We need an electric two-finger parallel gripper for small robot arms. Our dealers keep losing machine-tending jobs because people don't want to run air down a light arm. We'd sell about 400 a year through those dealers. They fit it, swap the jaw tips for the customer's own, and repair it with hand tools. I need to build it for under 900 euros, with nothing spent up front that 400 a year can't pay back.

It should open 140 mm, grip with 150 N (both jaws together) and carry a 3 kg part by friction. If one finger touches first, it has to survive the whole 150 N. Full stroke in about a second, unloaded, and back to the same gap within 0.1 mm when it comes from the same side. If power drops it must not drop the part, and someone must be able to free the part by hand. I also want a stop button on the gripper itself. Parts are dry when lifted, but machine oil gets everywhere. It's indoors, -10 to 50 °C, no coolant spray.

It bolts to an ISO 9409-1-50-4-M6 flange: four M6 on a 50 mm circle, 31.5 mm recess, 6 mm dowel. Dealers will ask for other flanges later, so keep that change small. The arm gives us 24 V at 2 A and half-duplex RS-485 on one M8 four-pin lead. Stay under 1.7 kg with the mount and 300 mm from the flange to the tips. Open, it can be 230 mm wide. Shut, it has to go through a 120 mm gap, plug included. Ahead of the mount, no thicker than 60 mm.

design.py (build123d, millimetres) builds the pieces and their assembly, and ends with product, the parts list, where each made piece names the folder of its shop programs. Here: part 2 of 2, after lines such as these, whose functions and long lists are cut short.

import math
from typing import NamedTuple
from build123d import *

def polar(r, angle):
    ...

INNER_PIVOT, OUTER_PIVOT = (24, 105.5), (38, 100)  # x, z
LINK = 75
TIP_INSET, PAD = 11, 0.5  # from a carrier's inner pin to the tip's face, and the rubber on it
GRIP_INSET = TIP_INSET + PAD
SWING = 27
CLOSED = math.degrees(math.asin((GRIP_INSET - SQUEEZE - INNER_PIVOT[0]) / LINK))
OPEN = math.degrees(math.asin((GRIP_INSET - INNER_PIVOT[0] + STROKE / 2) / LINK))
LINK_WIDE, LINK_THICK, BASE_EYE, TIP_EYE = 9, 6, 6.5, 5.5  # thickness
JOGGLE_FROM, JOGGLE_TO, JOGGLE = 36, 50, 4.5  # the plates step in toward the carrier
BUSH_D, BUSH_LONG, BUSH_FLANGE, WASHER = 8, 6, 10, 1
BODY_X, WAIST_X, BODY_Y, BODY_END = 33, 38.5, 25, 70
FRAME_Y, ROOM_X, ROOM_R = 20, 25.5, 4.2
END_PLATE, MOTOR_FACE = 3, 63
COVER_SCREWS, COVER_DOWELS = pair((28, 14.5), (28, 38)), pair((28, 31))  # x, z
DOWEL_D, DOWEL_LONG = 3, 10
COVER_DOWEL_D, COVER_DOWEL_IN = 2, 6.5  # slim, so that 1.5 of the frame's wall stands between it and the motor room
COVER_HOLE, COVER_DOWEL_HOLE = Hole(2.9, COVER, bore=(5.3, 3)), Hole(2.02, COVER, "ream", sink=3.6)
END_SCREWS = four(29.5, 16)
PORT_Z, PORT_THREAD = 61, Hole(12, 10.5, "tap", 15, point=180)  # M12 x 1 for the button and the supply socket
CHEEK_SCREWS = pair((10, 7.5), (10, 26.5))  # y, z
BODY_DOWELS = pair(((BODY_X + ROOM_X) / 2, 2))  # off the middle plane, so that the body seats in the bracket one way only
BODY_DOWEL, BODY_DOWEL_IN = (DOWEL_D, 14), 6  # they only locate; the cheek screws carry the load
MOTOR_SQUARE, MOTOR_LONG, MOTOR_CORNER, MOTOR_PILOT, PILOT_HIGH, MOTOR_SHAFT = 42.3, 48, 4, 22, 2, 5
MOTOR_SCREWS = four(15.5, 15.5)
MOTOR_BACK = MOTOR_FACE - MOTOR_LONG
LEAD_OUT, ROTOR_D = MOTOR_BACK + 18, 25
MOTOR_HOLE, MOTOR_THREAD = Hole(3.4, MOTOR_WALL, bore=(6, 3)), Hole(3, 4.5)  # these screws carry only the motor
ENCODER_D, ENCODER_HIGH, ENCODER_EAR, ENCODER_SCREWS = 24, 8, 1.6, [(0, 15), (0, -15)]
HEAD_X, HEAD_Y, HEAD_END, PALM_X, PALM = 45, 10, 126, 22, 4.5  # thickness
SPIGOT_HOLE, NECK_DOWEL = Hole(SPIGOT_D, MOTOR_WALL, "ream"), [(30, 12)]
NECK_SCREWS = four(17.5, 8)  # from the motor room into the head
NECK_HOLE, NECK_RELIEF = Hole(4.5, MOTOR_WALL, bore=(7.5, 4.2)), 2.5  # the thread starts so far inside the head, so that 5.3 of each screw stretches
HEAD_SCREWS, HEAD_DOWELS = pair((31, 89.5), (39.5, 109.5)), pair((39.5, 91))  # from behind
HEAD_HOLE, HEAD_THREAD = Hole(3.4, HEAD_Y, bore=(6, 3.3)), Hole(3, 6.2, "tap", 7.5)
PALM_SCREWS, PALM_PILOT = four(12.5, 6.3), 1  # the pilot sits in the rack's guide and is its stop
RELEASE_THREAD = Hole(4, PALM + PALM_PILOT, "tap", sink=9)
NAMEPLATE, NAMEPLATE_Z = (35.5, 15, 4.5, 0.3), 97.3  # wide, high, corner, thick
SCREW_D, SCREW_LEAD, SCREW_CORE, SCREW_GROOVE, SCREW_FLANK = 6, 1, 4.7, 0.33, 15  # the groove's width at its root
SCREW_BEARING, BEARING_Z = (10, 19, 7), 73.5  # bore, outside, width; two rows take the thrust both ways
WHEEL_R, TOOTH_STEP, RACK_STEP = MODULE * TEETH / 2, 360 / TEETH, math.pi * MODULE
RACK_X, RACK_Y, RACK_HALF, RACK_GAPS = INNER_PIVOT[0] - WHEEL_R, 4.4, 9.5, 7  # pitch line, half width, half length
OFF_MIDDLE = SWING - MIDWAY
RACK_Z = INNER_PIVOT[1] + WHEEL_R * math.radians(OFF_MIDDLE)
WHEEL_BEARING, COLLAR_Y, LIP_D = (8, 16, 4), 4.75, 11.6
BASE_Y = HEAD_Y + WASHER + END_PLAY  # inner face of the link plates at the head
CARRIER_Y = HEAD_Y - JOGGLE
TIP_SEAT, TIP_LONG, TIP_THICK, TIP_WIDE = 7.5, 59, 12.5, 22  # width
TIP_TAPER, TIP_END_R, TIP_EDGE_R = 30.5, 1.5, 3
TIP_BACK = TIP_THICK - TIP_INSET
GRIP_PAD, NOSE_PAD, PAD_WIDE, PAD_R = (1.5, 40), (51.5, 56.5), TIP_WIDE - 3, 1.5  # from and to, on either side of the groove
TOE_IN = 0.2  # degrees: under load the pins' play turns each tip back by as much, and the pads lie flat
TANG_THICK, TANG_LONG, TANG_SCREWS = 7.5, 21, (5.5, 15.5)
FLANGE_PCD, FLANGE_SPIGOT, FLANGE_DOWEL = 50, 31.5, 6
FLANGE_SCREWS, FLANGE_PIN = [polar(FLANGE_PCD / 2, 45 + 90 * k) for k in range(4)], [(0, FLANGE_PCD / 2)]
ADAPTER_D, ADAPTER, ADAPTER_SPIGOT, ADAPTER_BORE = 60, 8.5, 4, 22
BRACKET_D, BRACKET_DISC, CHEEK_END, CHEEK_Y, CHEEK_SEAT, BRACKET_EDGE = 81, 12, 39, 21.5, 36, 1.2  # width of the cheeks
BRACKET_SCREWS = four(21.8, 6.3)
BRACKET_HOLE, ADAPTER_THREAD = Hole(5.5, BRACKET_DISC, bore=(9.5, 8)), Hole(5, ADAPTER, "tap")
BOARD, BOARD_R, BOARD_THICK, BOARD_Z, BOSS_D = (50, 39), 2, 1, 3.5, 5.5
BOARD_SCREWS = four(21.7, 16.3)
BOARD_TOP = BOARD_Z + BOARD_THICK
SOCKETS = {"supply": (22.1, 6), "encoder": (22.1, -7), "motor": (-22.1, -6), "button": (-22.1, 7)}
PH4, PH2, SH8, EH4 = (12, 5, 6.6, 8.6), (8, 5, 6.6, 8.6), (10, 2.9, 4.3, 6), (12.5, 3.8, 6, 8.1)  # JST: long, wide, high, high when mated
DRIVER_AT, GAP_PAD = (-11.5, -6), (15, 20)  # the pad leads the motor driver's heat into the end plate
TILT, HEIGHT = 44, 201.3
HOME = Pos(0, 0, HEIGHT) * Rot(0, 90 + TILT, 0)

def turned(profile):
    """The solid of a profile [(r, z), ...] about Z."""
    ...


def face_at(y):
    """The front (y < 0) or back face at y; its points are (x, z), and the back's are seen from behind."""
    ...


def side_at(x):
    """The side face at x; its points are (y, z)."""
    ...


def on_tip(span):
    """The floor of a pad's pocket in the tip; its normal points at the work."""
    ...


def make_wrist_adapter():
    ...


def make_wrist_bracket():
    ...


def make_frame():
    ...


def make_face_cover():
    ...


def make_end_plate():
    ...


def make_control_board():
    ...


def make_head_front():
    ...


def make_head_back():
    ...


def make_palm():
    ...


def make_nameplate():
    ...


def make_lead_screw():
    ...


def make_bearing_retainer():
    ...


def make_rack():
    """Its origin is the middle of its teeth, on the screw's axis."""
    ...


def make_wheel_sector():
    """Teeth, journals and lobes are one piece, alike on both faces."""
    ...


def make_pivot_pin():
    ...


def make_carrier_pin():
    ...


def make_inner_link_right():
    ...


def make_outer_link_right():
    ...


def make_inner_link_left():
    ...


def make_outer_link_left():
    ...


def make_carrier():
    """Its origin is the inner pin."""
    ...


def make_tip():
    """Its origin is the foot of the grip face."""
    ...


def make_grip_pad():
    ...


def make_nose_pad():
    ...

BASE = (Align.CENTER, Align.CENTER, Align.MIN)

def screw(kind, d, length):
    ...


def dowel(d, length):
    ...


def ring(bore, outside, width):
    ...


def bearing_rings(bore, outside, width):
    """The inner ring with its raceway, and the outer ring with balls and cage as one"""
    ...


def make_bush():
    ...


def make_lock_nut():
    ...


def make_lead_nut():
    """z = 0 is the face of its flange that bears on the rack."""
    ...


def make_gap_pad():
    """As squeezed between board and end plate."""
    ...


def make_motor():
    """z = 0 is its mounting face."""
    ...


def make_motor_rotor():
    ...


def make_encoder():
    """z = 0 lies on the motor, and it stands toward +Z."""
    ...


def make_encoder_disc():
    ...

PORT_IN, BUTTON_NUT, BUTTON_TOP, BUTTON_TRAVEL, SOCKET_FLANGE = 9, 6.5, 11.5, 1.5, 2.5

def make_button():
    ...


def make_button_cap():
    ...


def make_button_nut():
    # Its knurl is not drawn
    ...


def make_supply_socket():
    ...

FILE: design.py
def make_angle_plug():
    """Its cable outlet points along +X."""
    with BuildPart() as p:
        add(turned([(0, SOCKET_FLANGE), (6.2, SOCKET_FLANGE), (7, SOCKET_FLANGE + 0.8), (7, 9.5), (6.3, 10), (6.3, 14), (0, 14)]))
        fillet(p.edges().group_by(Axis.Z)[-1], 2.5)
        with PolarLocations(7.3, 11, 70, 242):  # grip ribs
            with Locations((0, 0, SOCKET_FLANGE)):
                Cylinder(0.7, 7.5, align=BASE, mode=Mode.SUBTRACT)
        with BuildSketch(Plane.YZ.shift_origin((0, 0, 8.2))):
            Circle(5.6)
        extrude(amount=18.5)
        fillet(p.edges().group_by(Axis.X)[-1], 4.5)
        Cylinder(4, 9.5, align=BASE, mode=Mode.SUBTRACT)
    return p.part


def board_socket(size):
    long, wide, high, _ = size
    with BuildPart() as p:
        Box(wide, long, high, align=BASE)
        add(board_plug(size, grip=0), mode=Mode.SUBTRACT)
    return p.part


def board_plug(size, grip=0.04):
    long, wide, high, mated = size
    with BuildPart() as p:
        with BuildSketch(Plane.XY.offset(1.5)):
            Rectangle(wide - 1.2 + grip, long - 2.2 + grip)
            with Locations((-wide / 2, 0)):
                Rectangle(1, long / 4, align=(Align.MIN, Align.CENTER))  # the key
        extrude(amount=mated - 1.5)
    return p.part


# ================================================================ assembly
SIDES = [Location(), Rot(0, 0, 180)]  # the lower finger, on the plug's side, and the upper one
REACH = polar(LINK, 90 - SWING)
INNER_PIN, OUTER_PIN = ((x + REACH[0], z + REACH[1]) for x, z in (INNER_PIVOT, OUTER_PIVOT))
FACES = (-1, 1)


def across(point, y=0.0, turn=0.0):
    """A place on an axis through the thickness at (x, z); its Z points to the front, or to the back where y > 0."""
    return Pos(point[0], y, point[1]) * Rot(90, 0, 0) * Rot(0, 0, turn) * Rot(180 * (y > 0), 0, 0)


def spot(x, y, z):
    return list((HOME * Pos(x, y, z)).position)


def way(x, y, z):
    return list((Rot(0, 90 + TILT, 0) * Pos(x, y, z)).position)


def copies(name, *numbers):
    return [f"{name}-{n}" for n in numbers]


def every(name, count):
    return copies(name, *range(1, count + 1))


if __name__ == "__main__":
    fingers = [HOME * s for s in SIDES]
    carriers = [f * across(INNER_PIN, turn=TOE_IN) for f in fingers]
    tips = [c * Pos(-TIP_INSET, TIP_SEAT) for c in carriers]
    button_at, socket_at = (HOME * Pos(s * WAIST_X, 0, PORT_Z) * Rot(0, s * 90, 0) for s in FACES)
    on_board = {name: HOME * Pos(x, y, BOARD_TOP) * Rot(0, 0, 180 * (x < 0)) for name, (x, y) in SOCKETS.items()}
    flip = Rot(0, 180, 0)

    cover, sector, bush = make_face_cover(), make_wheel_sector(), make_bush()
    inner_right, inner_left, outer_right, outer_left = make_inner_link_right(), make_inner_link_left(), make_outer_link_right(), make_outer_link_left()
    pivot_pin, carrier_pin, carrier, tip = make_pivot_pin(), make_carrier_pin(), make_carrier(), make_tip()
    grip_pad, nose_pad = make_grip_pad(), make_nose_pad()
    screw_inner, screw_outer = bearing_rings(*SCREW_BEARING)
    wheel_inner, wheel_outer = bearing_rings(*WHEEL_BEARING)
    washer = ring(WHEEL_BEARING[0] + 0.1, 2 * BASE_EYE, WASHER)
    cover_dowel, small_dowel, body_dowel = dowel(COVER_DOWEL_D, DOWEL_LONG), dowel(DOWEL_D, DOWEL_LONG), dowel(*BODY_DOWEL)
    cap_2_short, cap_2, cap_25, cap_3_short, cap_3, cap_4, cap_5, cap_6 = (screw("cap", *size) for size in ((2, 4), (2, 5), (2.5, 8), (3, 8), (3, 12), (4, 12), (5, 12), (6, 16)))
    sunk_25, sunk_3, sunk_3_long, sunk_4 = (screw("countersunk", *size) for size in ((2.5, 10), (3, 8), (3, 12), (4, 10)))
    button_4 = screw("button", 4, 10)

    assembly = Compound(children=[
        HOME * make_frame(),  # Frame-1
        *[HOME * face_at(s * FRAME_Y).location * cover for s in FACES],  # Face cover
        *[HOME * across(p, s * (BODY_Y - COVER_HOLE.bore[1])) * cap_25 for s in FACES for p in COVER_SCREWS],  # Cover screw
        *[HOME * across(p, s * (FRAME_Y - COVER_DOWEL_IN)) * cover_dowel for s in FACES for p in COVER_DOWELS],  # Cover dowel
        HOME * make_end_plate(),  # End plate-1
        *[HOME * Pos(*p) * flip * sunk_25 for p in END_SCREWS],  # End screw
        *[HOME * Pos(*p, END_PLATE + BODY_DOWEL_IN) * flip * body_dowel for p in BODY_DOWELS],  # Body dowel
        HOME * Pos(0, 0, -BRACKET_DISC - ADAPTER / 2) * make_wrist_adapter(),  # Wrist adapter-1
        HOME * make_wrist_bracket(),  # Wrist bracket-1
        *[HOME * Pos(*p, -BRACKET_DISC) * cap_6 for p in FLANGE_SCREWS],  # Flange screw
        *[HOME * Pos(*p, -BRACKET_HOLE.bore[1]) * cap_5 for p in BRACKET_SCREWS],  # Bracket screw
        HOME * Pos(*FLANGE_PIN[0], -BRACKET_DISC - ADAPTER - ADAPTER_SPIGOT) * dowel(FLANGE_DOWEL, 20),  # Flange dowel-1
        *[HOME * side_at(s * CHEEK_SEAT).location * Pos(*p) * button_4 for s in FACES for p in CHEEK_SCREWS],  # Cheek screw
        HOME * Pos(0, 0, MOTOR_FACE) * make_motor(),  # Motor-1
        HOME * Pos(0, 0, MOTOR_FACE) * make_motor_rotor(),  # Motor rotor-1
        HOME * Pos(0, 0, MOTOR_BACK) * flip * make_encoder(),  # Encoder-1
        HOME * Pos(0, 0, MOTOR_BACK) * flip * make_encoder_disc(),  # Encoder disc-1
        *[HOME * Pos(*p, MOTOR_BACK - ENCODER_EAR) * flip * cap_2 for p in ENCODER_SCREWS],  # Encoder screw
        *[HOME * Pos(*p, BODY_END - MOTOR_HOLE.bore[1]) * cap_3_short for p in MOTOR_SCREWS],  # Motor screw
        *[HOME * Pos(*p, MOTOR_FACE + NECK_HOLE.bore[1]) * flip * cap_4 for p in NECK_SCREWS],  # Neck screw
        HOME * Pos(*NECK_DOWEL[0], BODY_END - DOWEL_LONG / 2) * small_dowel,  # Neck dowel-1
        HOME * make_head_front(),  # Head front-1
        HOME * make_head_back(),  # Head back-1
        *[HOME * across(p, HEAD_Y - HEAD_HOLE.bore[1]) * cap_3 for p in HEAD_SCREWS],  # Head screw
        *[HOME * across(p) * Pos(0, 0, -DOWEL_LONG / 2) * small_dowel for p in HEAD_DOWELS],  # Head dowel
        HOME * Pos(0, 0, HEAD_END) * make_palm(),  # Palm-1
        *[HOME * Pos(*p, HEAD_END + PALM) * sunk_25 for p in PALM_SCREWS],  # Palm screw
        HOME * Pos(0, 0, HEAD_END + PALM) * screw("countersunk", RELEASE_THREAD.d, 8),  # Release plug-1
        HOME * across((0, NAMEPLATE_Z), -HEAD_Y) * make_nameplate(),  # Nameplate-1
        HOME * Pos(0, 0, BEARING_Z) * make_lead_screw(),  # Lead screw-1
        HOME * Pos(0, 0, BEARING_Z) * screw_inner,  # Screw bearing inner-1
        HOME * Pos(0, 0, BEARING_Z) * screw_outer,  # Screw bearing outer-1
        HOME * Pos(0, 0, BEARING_Z + SCREW_BEARING[2]) * make_lock_nut(),  # Lock nut-1
        HOME * Pos(0, 0, BEARING_Z) * make_bearing_retainer(),  # Bearing retainer-1
        HOME * Pos(0, 0, RACK_Z) * make_rack(),  # Rack-1
        HOME * Pos(0, 0, RACK_Z + RACK_HALF) * make_lead_nut(),  # Lead nut-1
        *[f * across(INNER_PIVOT, turn=180 - OFF_MIDDLE) * sector for f in fingers],  # Wheel sector
        *[f * across(INNER_PIVOT, s * COLLAR_Y) * wheel_inner for f in fingers for s in FACES],  # Wheel bearing inner
        *[f * across(INNER_PIVOT, s * COLLAR_Y) * wheel_outer for f in fingers for s in FACES],  # Wheel bearing outer
        *[f * across(INNER_PIVOT, s * HEAD_Y) * washer for f in fingers for s in FACES],  # Thrust washer
        *[f * across(OUTER_PIVOT, s * HEAD_Y) * bush for f in fingers for s in FACES],  # Head bush
        *[f * across(OUTER_PIVOT) * pivot_pin for f in fingers],  # Pivot pin
        *[f * across(INNER_PIVOT, -BASE_Y, 90 - SWING) * inner_right for f in fingers],  # Inner link right
        *[f * across(INNER_PIVOT, BASE_Y, 90 - SWING) * inner_left for f in fingers],  # Inner link left
        *[f * across(OUTER_PIVOT, -BASE_Y, 90 - SWING) * outer_right for f in fingers],  # Outer link right
        *[f * across(OUTER_PIVOT, BASE_Y, 90 - SWING) * outer_left for f in fingers],  # Outer link left
        *[f * across(p, s * (BASE_Y + LINK_THICK)) * sunk_3 for f in fingers for p in (INNER_PIVOT, OUTER_PIVOT) for s in FACES],  # Pivot screw
        *[f * across(p) * carrier_pin for f in fingers for p in (INNER_PIN, OUTER_PIN)],  # Carrier pin
        *[f * across(p, s * (BASE_Y + LINK_THICK - JOGGLE)) * sunk_4 for f in fingers for p in (INNER_PIN, OUTER_PIN) for s in FACES],  # Carrier screw
        *[f * across(p, s * CARRIER_Y) * bush for f in fingers for p in (INNER_PIN, OUTER_PIN) for s in FACES],  # Carrier bush
        *[c * carrier for c in carriers],  # Carrier
        *[t * tip for t in tips],  # Tip
        *[t * on_tip(GRIP_PAD).location * grip_pad for t in tips],  # Grip pad
        *[t * on_tip(NOSE_PAD).location * nose_pad for t in tips],  # Nose pad
        *[c * Pos(TIP_BACK, TIP_SEAT + y) * Rot(0, 90, 0) * sunk_3_long for c in carriers for y in TANG_SCREWS],  # Tip screw
        button_at * make_button(),  # Stop button-1
        button_at * Pos(0, 0, BUTTON_TOP) * make_button_cap(),  # Button cap-1
        button_at * make_button_nut(),  # Button nut-1
        socket_at * make_supply_socket(),  # Panel socket-1
        socket_at * make_angle_plug(),  # Angle plug-1
        HOME * Pos(0, 0, BOARD_Z) * make_control_board(),  # Control board-1
        *[HOME * Pos(*p, BOARD_TOP) * cap_2_short for p in BOARD_SCREWS],  # Board screw
        HOME * Pos(*DRIVER_AT, END_PLATE) * make_gap_pad(),  # Gap pad-1
        on_board["supply"] * board_socket(PH4),  # Supply header-1
        on_board["motor"] * board_socket(EH4),  # Motor header-1
        on_board["button"] * board_socket(PH2),  # Button header-1
        on_board["encoder"] * board_socket(SH8),  # Encoder header-1
        on_board["supply"] * board_plug(PH4),  # Supply plug-1
        on_board["motor"] * board_plug(EH4),  # Motor plug-1
        on_board["button"] * board_plug(PH2),  # Button plug-1
        on_board["encoder"] * board_plug(SH8),  # Encoder plug-1
    ])

    BLACK, GRAPHITE, GLOSS = "#2d2d2f anodised aluminium", "#2a2a28 anodised aluminium", "#101013 anodised aluminium"
    AL, AL_HARD, GEAR_STEEL = "aluminium 6061-T6", "aluminium 7075-T6", "alloy steel 42CrMo4"
    MOTOR = "stepper motor NEMA 17, 42 x 48, two-phase 1.8 deg, 24 V 2 A, 0.59 N m, double shaft, ordered with both ends cut short and two flats in front"
    ENCODER = "incremental kit encoder 2500 lines, line driver, 5 V"
    BUTTON = "emergency push switch M12, latching, normally closed, 24 V 3 A"
    SCREW_BALLS = "double-row angular contact ball bearing 3800-2RS 10x19x7"
    WHEEL_BALLS = "open deep groove ball bearing 618/8 8x16x4"  # they run in the head's grease
    BUSH = {"bought": "flanged oil-impregnated bush 6x8x6, flange 10x1", "material": "sintered bronze", "finish": "bronze", "grams": 1.1}
    LEADS = ("Supply", "Motor", "Button", "Encoder")
    made = lambda name, material, finish: {name: {"folder": name.lower().replace(" ", "_"), "material": material, "finish": finish}}
    thread = lambda male, d, pitch, a, b: {"male": male, "d": d, "pitch": pitch, "from": a, "to": b}
    put = lambda names, x=0, y=0, z=0, travel=30: {"put": names if isinstance(names, list) else [names], "from": way(x, y, z), "travel": travel}
    first = lambda *names: {"put": list(names)}
    RANGE = [CLOSED - SWING, OPEN - SWING]
    RACK_RANGE = [WHEEL_R * math.radians(angle) for angle in RANGE]
    hinge = lambda name, on, moves, s, point, **more: {"name": name, "type": "hinge", "on": on, "moves": moves, "at": spot(s * point[0], 0, point[1]), "axis": way(0, s, 0), **more}

    def finger_bodies(name, n):
        two, a, b = (2 * n - 1, 2 * n), (4 * n - 3, 4 * n - 2), (4 * n - 1, 4 * n)
        return {
            f"{name} inner link": [f"Wheel sector-{n}", f"Inner link right-{n}", f"Inner link left-{n}", f"Carrier pin-{two[0]}",
                                   *copies("Wheel bearing inner", *two), *copies("Pivot screw", *a), *copies("Carrier screw", *a)],
            f"{name} outer link": [f"Pivot pin-{n}", f"Outer link right-{n}", f"Outer link left-{n}", f"Carrier pin-{two[1]}", *copies("Pivot screw", *b), *copies("Carrier screw", *b)],
            f"{name} jaw": [f"Carrier-{n}", f"Tip-{n}", f"Grip pad-{n}", f"Nose pad-{n}", *copies("Tip screw", *two), *copies("Carrier bush", *a, *b)]}

    def finger_groups(n, s):
        bearing = lambda k: [f"Wheel bearing inner-{k}", f"Wheel bearing outer-{k}"]
        return [
            {"group": f"wheel {n}", "steps": [first(f"Wheel sector-{n}"), put(bearing(2 * n - 1), y=-s), put(bearing(2 * n), y=s)]},
            {"group": f"jaw {n}", "steps": [
                first(f"Carrier-{n}"), put(copies("Carrier bush", 4 * n - 3, 4 * n - 1), y=-s), put(copies("Carrier bush", 4 * n - 2, 4 * n), y=s),
                put(f"Tip-{n}", x=-s), put(copies("Tip screw", 2 * n - 1, 2 * n), x=s), put([f"Grip pad-{n}", f"Nose pad-{n}"], x=-s),
                put(copies("Carrier pin", 2 * n - 1, 2 * n), y=1)]}]

    UP, DOWN = (0, 0, 1), (0, 0, -1)
    LANES, LOOP_Z, LEAD_BEND = (22.4, 24.3), 42, 4  # in the channels beside the motor

    def lead(colour, *points, d=1.2):
        return {"d": d, "finish": f"{colour} plastic", "through": [["frame", spot(*at), way(*heading)] for at, heading in points]}

    def plug_end(name, place, size=PH4):
        x, y = SOCKETS[name]
        return (math.copysign(abs(x) + 0.5, x), y + place, BOARD_TOP + size[3]), DOWN

    def panel_lead(colour, name, place, places, turn):
        """From a panel part to its plug, with one spare turn so that the end plate can be drawn off."""
        x, y = SOCKETS[name]
        inner, outer, back = (math.copysign(v, x) for v in (*LANES, WAIST_X - PORT_IN - 1.5))
        centre = y - turn * (max(places) + LEAD_BEND)
        r = y + place - centre
        return lead(colour, ((back, place, PORT_Z), (-x / abs(x), 0, 0)), ((inner, place, PORT_Z - abs(back - inner)), DOWN),
                    ((inner, centre + r, LOOP_Z), DOWN), ((inner, centre, LOOP_Z - abs(r)), (0, -turn, 0)), (((inner + outer) / 2, centre - r, LOOP_Z), UP),
                    ((outer, centre, LOOP_Z + abs(r)), (0, turn, 0)), ((outer, centre + r, LOOP_Z), DOWN), plug_end(name, place))

    def motor_lead(colour, place):
        """Up from the motor's outlet, over, and down to its plug."""
        x, y, centre = -sum(LANES) / 2, 0.65 * place, SOCKETS["motor"][1]
        r = y - centre
        return lead(colour, ((x, y, LEAD_OUT), UP), ((x, y, LOOP_Z), UP), ((x, centre, LOOP_Z + r), (0, -1, 0)), ((x, centre - r, LOOP_Z), DOWN),
                    ((x, centre - r, LEAD_OUT - 6), DOWN), plug_end("motor", -1.25 * place, EH4))

    def encoder_lead():
        # Its eight fine cores are drawn as one
        (x, y), z, lane, bend = SOCKETS["encoder"], BOARD_TOP + SH8[3], ENCODER_D / 2 + 3.5, 3.2
        high, top, end = z + bend, ENCODER_SCREWS[0][1], polar(ENCODER_D / 2, 55)
        return lead("grey", ((x, y, z), UP), ((x - bend, y, high), (-1, 0, 0)), ((lane, y + bend, high), (0, 1, 0)), ((lane, top - LEAD_BEND, high), (0, 1, 0)),
                    ((lane - LEAD_BEND, top, high), (-1, 0, 0)), ((*end, high), (*polar(1, 235), 0)), d=0.9)

    PLACES = (-3, -1, 1, 3)
    GRIP = (INNER_PIN[0] - GRIP_INSET, INNER_PIN[1] + TIP_SEAT + TIP_TAPER)
    GRIP_FORCE, GAP_SPEED, MOTOR_TORQUE = 150, 205, 0.59  # N of both jaws together, mm/s, N m
    # Greased steel on bronze has 0.08 sliding and 0.15 at its worst, at rest; there the motor still gives 190 N, and 150 N takes 78% of its current.
    # Unpowered, the thread alone holds down to 0.056, and with the motor's detent and the bearing's drag (0.03 N m) down to 0.04.
    THREAD_FRICTION, OTHER_LOSS = 0.15, 0.1  # teeth, guides, bearings and bushes
    RATIO, LEAD_ANGLE = 2 * math.pi * WHEEL_R / SCREW_LEAD, math.atan(SCREW_LEAD / math.pi / (SCREW_D - SCREW_LEAD / 2))
    EFFICIENCY = (1 - OTHER_LOSS) * math.tan(LEAD_ANGLE) / math.tan(LEAD_ANGLE + math.atan(THREAD_FRICTION / math.cos(math.radians(SCREW_FLANK))))

    product = {
        "name": "Electric parallel gripper, 140 mm stroke",
        "yearly": 400,
        "pieces": {
            **made("Frame", AL, BLACK), **made("Face cover", AL, BLACK), **made("End plate", AL, BLACK),
            **made("Head front", AL, BLACK), **made("Head back", AL, BLACK), **made("Palm", AL, "#463b32 anodised aluminium"),
            **made("Wrist adapter", AL, GLOSS), **made("Wrist bracket", AL, GLOSS),
            **made("Inner link right", AL_HARD, GRAPHITE), **made("Inner link left", AL_HARD, GRAPHITE),
            **made("Outer link right", AL_HARD, GRAPHITE), **made("Outer link left", AL_HARD, GRAPHITE),
            **made("Carrier", AL_HARD, GRAPHITE), **made("Tip", AL, "#0872b8 anodised aluminium"),
            **made("Grip pad", "rubber NBR", "black rubber"), **made("Nose pad", "rubber NBR", "black rubber"),
            **made("Lead screw", GEAR_STEEL, "steel"), **made("Rack", GEAR_STEEL, "blackened steel"), **made("Wheel sector", GEAR_STEEL, "blackened steel"),
            **made("Bearing retainer", "free-cutting steel 11SMnPb30", "blackened steel"),
            **made("Pivot pin", "stainless steel 420", "stainless steel"), **made("Carrier pin", "stainless steel 420", "stainless steel"),
            **made("Control board", "FR4", "green plastic"), **made("Nameplate", "PET", "#dfe4f2 plastic"),
            "Motor": {"bought": MOTOR, "material": "steel", "finish": "blackened steel", "grams": 285,
                      "threads": [thread(False, 3, 0.5, [*p, 0], [*p, -MOTOR_THREAD.depth]) for p in MOTOR_SCREWS]
                      + [thread(False, 2, 0.4, [*p, -MOTOR_LONG], [*p, 4.5 - MOTOR_LONG]) for p in ENCODER_SCREWS]},
            "Motor rotor": {"bought": MOTOR, "material": "steel", "finish": "steel", "grams": 100},
            "Encoder": {"bought": ENCODER, "material": "PC", "finish": "black plastic", "grams": 8},
            "Encoder disc": {"bought": ENCODER, "material": AL, "finish": "aluminium", "grams": 1},
            "Lead nut": {"bought": "flanged bronze nut for lead screw Tr6x1, 9 x 20, flange 12.5 with two flats", "material": "phosphor bronze", "finish": "bronze", "grams": 7},
            "Screw bearing inner": {"bought": SCREW_BALLS, "material": "bearing steel 100Cr6", "finish": "steel", "grams": 2.5},
            "Screw bearing outer": {"bought": SCREW_BALLS, "material": "bearing steel 100Cr6", "finish": "steel", "grams": 5.5},
            "Wheel bearing inner": {"bought": WHEEL_BALLS, "material": "bearing steel 100Cr6", "finish": "steel", "grams": 0.8},
            "Wheel bearing outer": {"bought": WHEEL_BALLS, "material": "bearing steel 100Cr6", "finish": "steel", "grams": 2.3},
            "Gap pad": {"bought": "thermal gap pad 15 x 20, 0.6 thick, 3 W/mK, adhesive on one face", "material": "silicone", "finish": "grey rubber", "grams": 0.5},
            "Thrust washer": {"bought": "polymer thrust washer 8x13x1", "material": "acetal (POM)", "finish": "black plastic", "grams": 0.1},
            "Head bush": BUSH, "Carrier bush": BUSH,
            "Stop button": {"bought": BUTTON, "material": "PA6", "finish": "black plastic", "grams": 6, "threads": [thread(True, 12, 1, [0, 0, BUTTON_NUT], [0, 0, -PORT_IN])]},
            "Button cap": {"bought": BUTTON, "material": "PC", "finish": "#d8262c plastic", "grams": 0.5},
            "Button nut": {"bought": "knurled round panel nut M12x1", "material": "brass C360", "finish": "#77736e nickel", "grams": 6, "threads": [thread(False, 12, 1, [0, 0, 0], [0, 0, BUTTON_NUT])]},
            "Panel socket": {"bought": "M8 four-pin panel connector, M12x1 body, 30 V 4 A", "material": "brass C360", "finish": "nickel", "grams": 10,
                             "threads": [thread(True, 12, 1, [0, 0, 0], [0, 0, -PORT_IN])]},
            "Angle plug": {"bought": "M8 four-pin snap-on angle plug, 30 V 4 A", "material": "PA6", "finish": "black plastic", "grams": 6},
            **{f"{name} {part}": {"bought": f"JST {size} {kind}", "material": "PA6", "finish": "white plastic", "grams": 0.4}
               for name, size in zip(LEADS, ("PH 4-way 2 A", "EH 4-way 3 A", "PH 2-way 2 A", "SH 8-way 1 A"))
               for part, kind in (("header", "board socket"), ("plug", "keyed crimp plug"))},
            "Cover screw": {"bought": "ISO4762 M2.5x8", "finish": "blackened steel"}, "End screw": {"bought": "ISO10642 M2.5x10"},
            "Flange screw": {"bought": "ISO4762 M6x16", "hosted": True}, "Bracket screw": {"bought": "ISO4762 M5x12"}, "Cheek screw": {"bought": "ISO7380 M4x10", "finish": "blackened steel"},
            "Encoder screw": {"bought": "ISO4762 M2x5"}, "Board screw": {"bought": "ISO4762 M2x4"},
            "Motor screw": {"bought": "ISO4762 M3x8", "finish": "blackened steel"}, "Head screw": {"bought": "ISO4762 M3x12", "finish": "blackened steel"},
            "Neck screw": {"bought": "ISO4762 M4x12"}, "Lock nut": {"bought": "ISO4035 M8x0.75"},
            "Palm screw": {"bought": "ISO10642 M2.5x10"}, "Release plug": {"bought": "ISO10642 M4x8"},
            "Pivot screw": {"bought": "ISO10642 M3x8", "finish": "stainless steel"}, "Carrier screw": {"bought": "ISO10642 M4x10", "finish": "stainless steel"},
            "Tip screw": {"bought": "ISO10642 M3x12", "finish": "blackened steel"},
            "Cover dowel": {"bought": "ISO2338 2x10"}, "Head dowel": {"bought": "ISO2338 3x10"}, "Neck dowel": {"bought": "ISO2338 3x10"},
            "Body dowel": {"bought": "ISO2338 3x14"}, "Flange dowel": {"bought": "ISO2338 6x20"},
        },
        "bodies": {
            "frame": ["Frame-1"],
            "screw": ["Lead screw-1", "Screw bearing inner-1", "Lock nut-1", "Motor rotor-1", "Encoder disc-1"],
            "rack": ["Rack-1", "Lead nut-1"],
            **finger_bodies("lower", 1), **finger_bodies("upper", 2),
            "button": ["Button cap-1"],
        },
        # Lock nut, retainer and every screw but the release plug and those at the wrist are set with medium threadlocker, which is not listed
        "joins": [
            # Bushes are sold oversize and drawn at their nominal size
            *[[c, "Frame-1", "press"] for c in every("Cover dowel", 4) + every("Body dowel", 2) + ["Neck dowel-1"]],
            *[[c, "Head front-1", "press"] for c in every("Head dowel", 2) + copies("Head bush", 1, 4)],
            *[[c, "Head back-1", "press"] for c in copies("Head bush", 2, 3)],
            *[[f"Carrier bush-{k}", f"Carrier-{(k + 3) // 4}", "press"] for k in range(1, 9)],
            *[[f"Wheel bearing inner-{k}", f"Wheel sector-{(k + 1) // 2}", "press"] for k in range(1, 5)],
            ["Screw bearing inner-1", "Lead screw-1", "press"], ["Lead nut-1", "Rack-1", "press"],
            ["Encoder disc-1", "Motor rotor-1", "press"], ["Flange dowel-1", "Wrist bracket-1", "press"],
            *[[f"Inner link {hand}-{n}", f"Wheel sector-{n}", "glue"] for hand in ("right", "left") for n in (1, 2)],  # removable retaining compound
            *[[f"{pad} pad-{n}", f"Tip-{n}", "glue"] for pad in ("Grip", "Nose") for n in (1, 2)],  # rubber-toughened cyanoacrylate
            ["Nameplate-1", "Head front-1", "glue"], ["Gap pad-1", "End plate-1", "glue"],
            ["Angle plug-1", "Panel socket-1", "press"],  # it snaps on by a ring that is not drawn
            *[[f"{name} header-1", "Control board-1", "solder"] for name in LEADS],
            *[[f"{name} plug-1", f"{name} header-1", "press"] for name in LEADS],  # friction-lock plugs that pull out again
        ],
        "joints": [
            hinge("grip", "frame", "lower inner link", 1, INNER_PIVOT, range=RANGE),
            {"name": "rack", "type": "slide", "on": "frame", "moves": "rack", "at": spot(0, 0, RACK_Z), "axis": way(0, 0, 1), "range": RACK_RANGE},
            {"name": "screw", "type": "hinge", "on": "frame", "moves": "screw", "at": spot(0, 0, BEARING_Z), "axis": way(0, 0, 1)},
            hinge("upper finger", "frame", "upper inner link", -1, INNER_PIVOT),
            *[joint for name, s in (("lower", 1), ("upper", -1)) for joint in (
                hinge(f"{name} follower", "frame", f"{name} outer link", s, OUTER_PIVOT),
                hinge(f"{name} knuckle", f"{name} inner link", f"{name} jaw", s, INNER_PIN))],
            {"name": "stop button", "type": "slide", "on": "frame", "moves": "button", "at": spot(-WAIST_X - BUTTON_TOP, 0, PORT_Z), "axis": way(1, 0, 0),
             "range": [0, BUTTON_TRAVEL], "holds_by": ["Button cap-1", "Stop button-1"]},
        ],
        "loops": [{"between": [f"{name} outer link", f"{name} jaw"], "at": spot(s * OUTER_PIN[0], 0, OUTER_PIN[1]), "axis": way(0, 1, 0)} for name, s in (("lower", 1), ("upper", -1))],
        "couples": [
            {"follows": "rack", "drive": "grip", "ratio": WHEEL_R * math.radians(1), "between": ["Rack-1", "Wheel sector-1"]},
            {"follows": "upper finger", "drive": "rack", "ratio": math.degrees(1 / WHEEL_R), "between": ["Wheel sector-2", "Rack-1"]},
            {"follows": "screw", "drive": "rack", "ratio": -360 / SCREW_LEAD, "between": ["Lead screw-1", "Lead nut-1"]},
        ],
        # It homes with the rack against the palm, at its lowest force. Closed, the soft pads meet and the current limit ends the stroke
        "stops": [{"joint": "grip", "at": RANGE[1], "between": ["Rack-1", "Palm-1"]}],
        # It travels at up to 1320 rpm unloaded, squeezes at a crawl for under a second, and then holds without current
        "drives": [{"joint": "grip", "by": ["Motor-1", "Motor rotor-1"], "rated": GRIP_FORCE * LINK / 1000, "peak": round(MOTOR_TORQUE * RATIO * EFFICIENCY, 1),
                    "speed": math.ceil(math.degrees(GAP_SPEED / 2 / LINK))}],
        "tools": [{"on": "Tip-1", "at": spot(GRIP[0], 0, GRIP[1]), "payload_kg": 3}],
        # Rails and leads
        #   24 V, 2 A at most: arm's tool socket > angle plug > panel socket > red and black leads > J1 > 2 A fuse, reverse diode, surge clamp
        #   24 V motor rail, 2 A: J4 > two red leads > stop button (normally closed) > J4 > stepper driver U2; the button cuts only this rail
        #   5 V, 0.6 A: step-down converter U6, for the encoder; 3.3 V, 0.25 A: regulator U7, for controller U1, line receiver U4 and transceiver U5
        #   Motor, 0.2 to 2 A rms and 2.8 A peak a phase: U2 (3 A) > J2 (3 A) > red and blue, black and green leads of AWG 22; the screw holds, so there is no brake
        #   U2 loses 2.6 W at the rated grip and 4 W at full current: 10 K/W through vias and gap pad to the end plate; thermistor R7 beside it > U1
        #   Encoder: J3 > eight cores (5 V, ground, pairs A, B and Z) > U4 > U1
        #   RS-485: panel socket > white and blue leads > J1 > surge clamp D3 > U5 > U1
        "cables": [
            *[panel_lead(colour, "supply", place, PLACES, 1) for colour, place in zip(("blue", "white", "black", "red"), PLACES)],
            *[motor_lead(colour, place) for colour, place in zip(("red", "blue", "black", "green"), PLACES)],
            *[panel_lead("red", "button", place, PLACES[1:3], -1) for place in PLACES[1:3]],
            encoder_lead(),
        ],
        "order": [
            *finger_groups(1, 1), *finger_groups(2, -1),
            {"group": "screw", "steps": [first("Lead screw-1"), put(["Screw bearing inner-1", "Screw bearing outer-1"], z=1, travel=55), put("Lock nut-1", z=1, travel=50)]},
            {"group": "rack", "steps": [first("Rack-1"), put("Lead nut-1", z=1)]},
            {"group": "lid", "steps": [first("Head back-1"), put(copies("Head bush", 2, 3), y=1)]},
            # The screw holds the rack still while each sector slides in, dot to dot
            {"group": "head", "steps": [
                first("Head front-1"), put(copies("Head bush", 1, 4) + ["Nameplate-1"], y=-1), put(every("Head dowel", 2), y=1),
                put("@rack", z=1, travel=40),
                {"put": ["@screw"], "path": [way(0, 0, -25), way(0, 0, -40)], "lead": SCREW_LEAD, "at": spot(0, 0, BEARING_Z)}, put("Bearing retainer-1", z=-1),
                put("@wheel 1", y=1, travel=45), put("@wheel 2", y=1, travel=45), put("@lid", y=1), put(every("Head screw", 4), y=1),
                put("Palm-1", z=1), put(every("Palm screw", 4), z=1)]},
            # The shaft's free front end stands on the anvil while the encoder's hub is pushed onto its tail, so the motor's bearings take no force
            {"group": "motor", "steps": [first("Motor-1", "Motor rotor-1"), put(["Encoder-1", "Encoder disc-1"], z=-1), put(every("Encoder screw", 2), z=-1)]},
            {"group": "button", "steps": [first("Stop button-1", "Button cap-1"), put("Button nut-1", x=1)]},
            {"group": "end", "steps": [first("End plate-1"), put("Gap pad-1", z=1)]},
            {"group": "controller", "steps": [
                first("Control board-1"), put([f"{name} header-1" for name in LEADS], z=1), put("@end", z=-1), put(every("Board screw", 4), z=1),
                put([f"{name} plug-1" for name in LEADS], z=1)]},
            {"group": "gripper", "steps": [
                first("Frame-1"), put(copies("Cover dowel", 1, 2), y=-1), put(copies("Cover dowel", 3, 4), y=1),
                put(every("Body dowel", 2), z=-1), put("Neck dowel-1", z=1), put("@head", z=1), put(every("Neck screw", 4), z=-1, travel=80),
                # A key through the palm turns the screw until the motor's flats drop in; only then is the port plugged
                put("@motor", z=-1, travel=90), put(every("Motor screw", 4), z=1, travel=80), put("Release plug-1", z=1),
                put("@button", x=-1), put("Panel socket-1", x=1), put("@controller", z=-1), put(every("End screw", 4), z=-1),
                put("Face cover-1", y=-1), put(copies("Cover screw", 1, 2, 3, 4), y=-1), put("Face cover-2", y=1), put(copies("Cover screw", 5, 6, 7, 8), y=1),
                put(copies("Thrust washer", 1, 4), y=-1), put(copies("Thrust washer", 2, 3), y=1), put(every("Pivot pin", 2), y=1, travel=40),
                put(["Inner link left-1", "Outer link left-1", "Inner link right-2", "Outer link right-2"], y=1), put(copies("Pivot screw", 2, 4, 5, 7), y=1),
                put("@jaw 1", y=-1, travel=40), put("@jaw 2", y=-1, travel=40), put(copies("Carrier screw", 2, 4, 5, 7), y=1),
                put(["Inner link right-1", "Outer link right-1", "Inner link left-2", "Outer link left-2"], y=-1),
                put(copies("Pivot screw", 1, 3, 6, 8) + copies("Carrier screw", 1, 3, 6, 8), y=-1)]},
            {"group": "bracket", "steps": [first("Wrist bracket-1"), put("Flange dowel-1", z=-1)]},
            first("Wrist adapter-1"), put("@bracket", z=1), put(every("Bracket screw", 4), z=1, travel=70), put(every("Flange screw", 4), z=1, travel=70),
            put("@gripper", z=1, travel=60), put(copies("Cheek screw", 1, 2, 3, 4), x=-1), put(copies("Cheek screw", 5, 6, 7, 8), x=1), put("Angle plug-1", x=1),
        ],
        "show": [{"move": {"grip": RANGE[1]}, "seconds": 1.2}, {"move": {"grip": RANGE[0]}, "seconds": 2}, {"move": {"grip": RANGE[1]}, "seconds": 1.8}, {"move": {"grip": 0}, "seconds": 1}],
        "stands": False, "mounted": ["Wrist adapter-1"], "part_of": "robot arm",
        "spec": {
            "grams": 1250 + 270,
            "volts": 24, "mates": [["Wrist adapter-1", "PCD 50"]],
            # A finger that meets the work alone takes the whole grip force
            "loads": [{"on": f"Tip-{n}", "newtons": GRIP_FORCE, "way": way(s, 0, 0), "at": spot(s * GRIP[0], 0, GRIP[1])} for n, s in ((1, 1), (2, -1))],
        },
    }
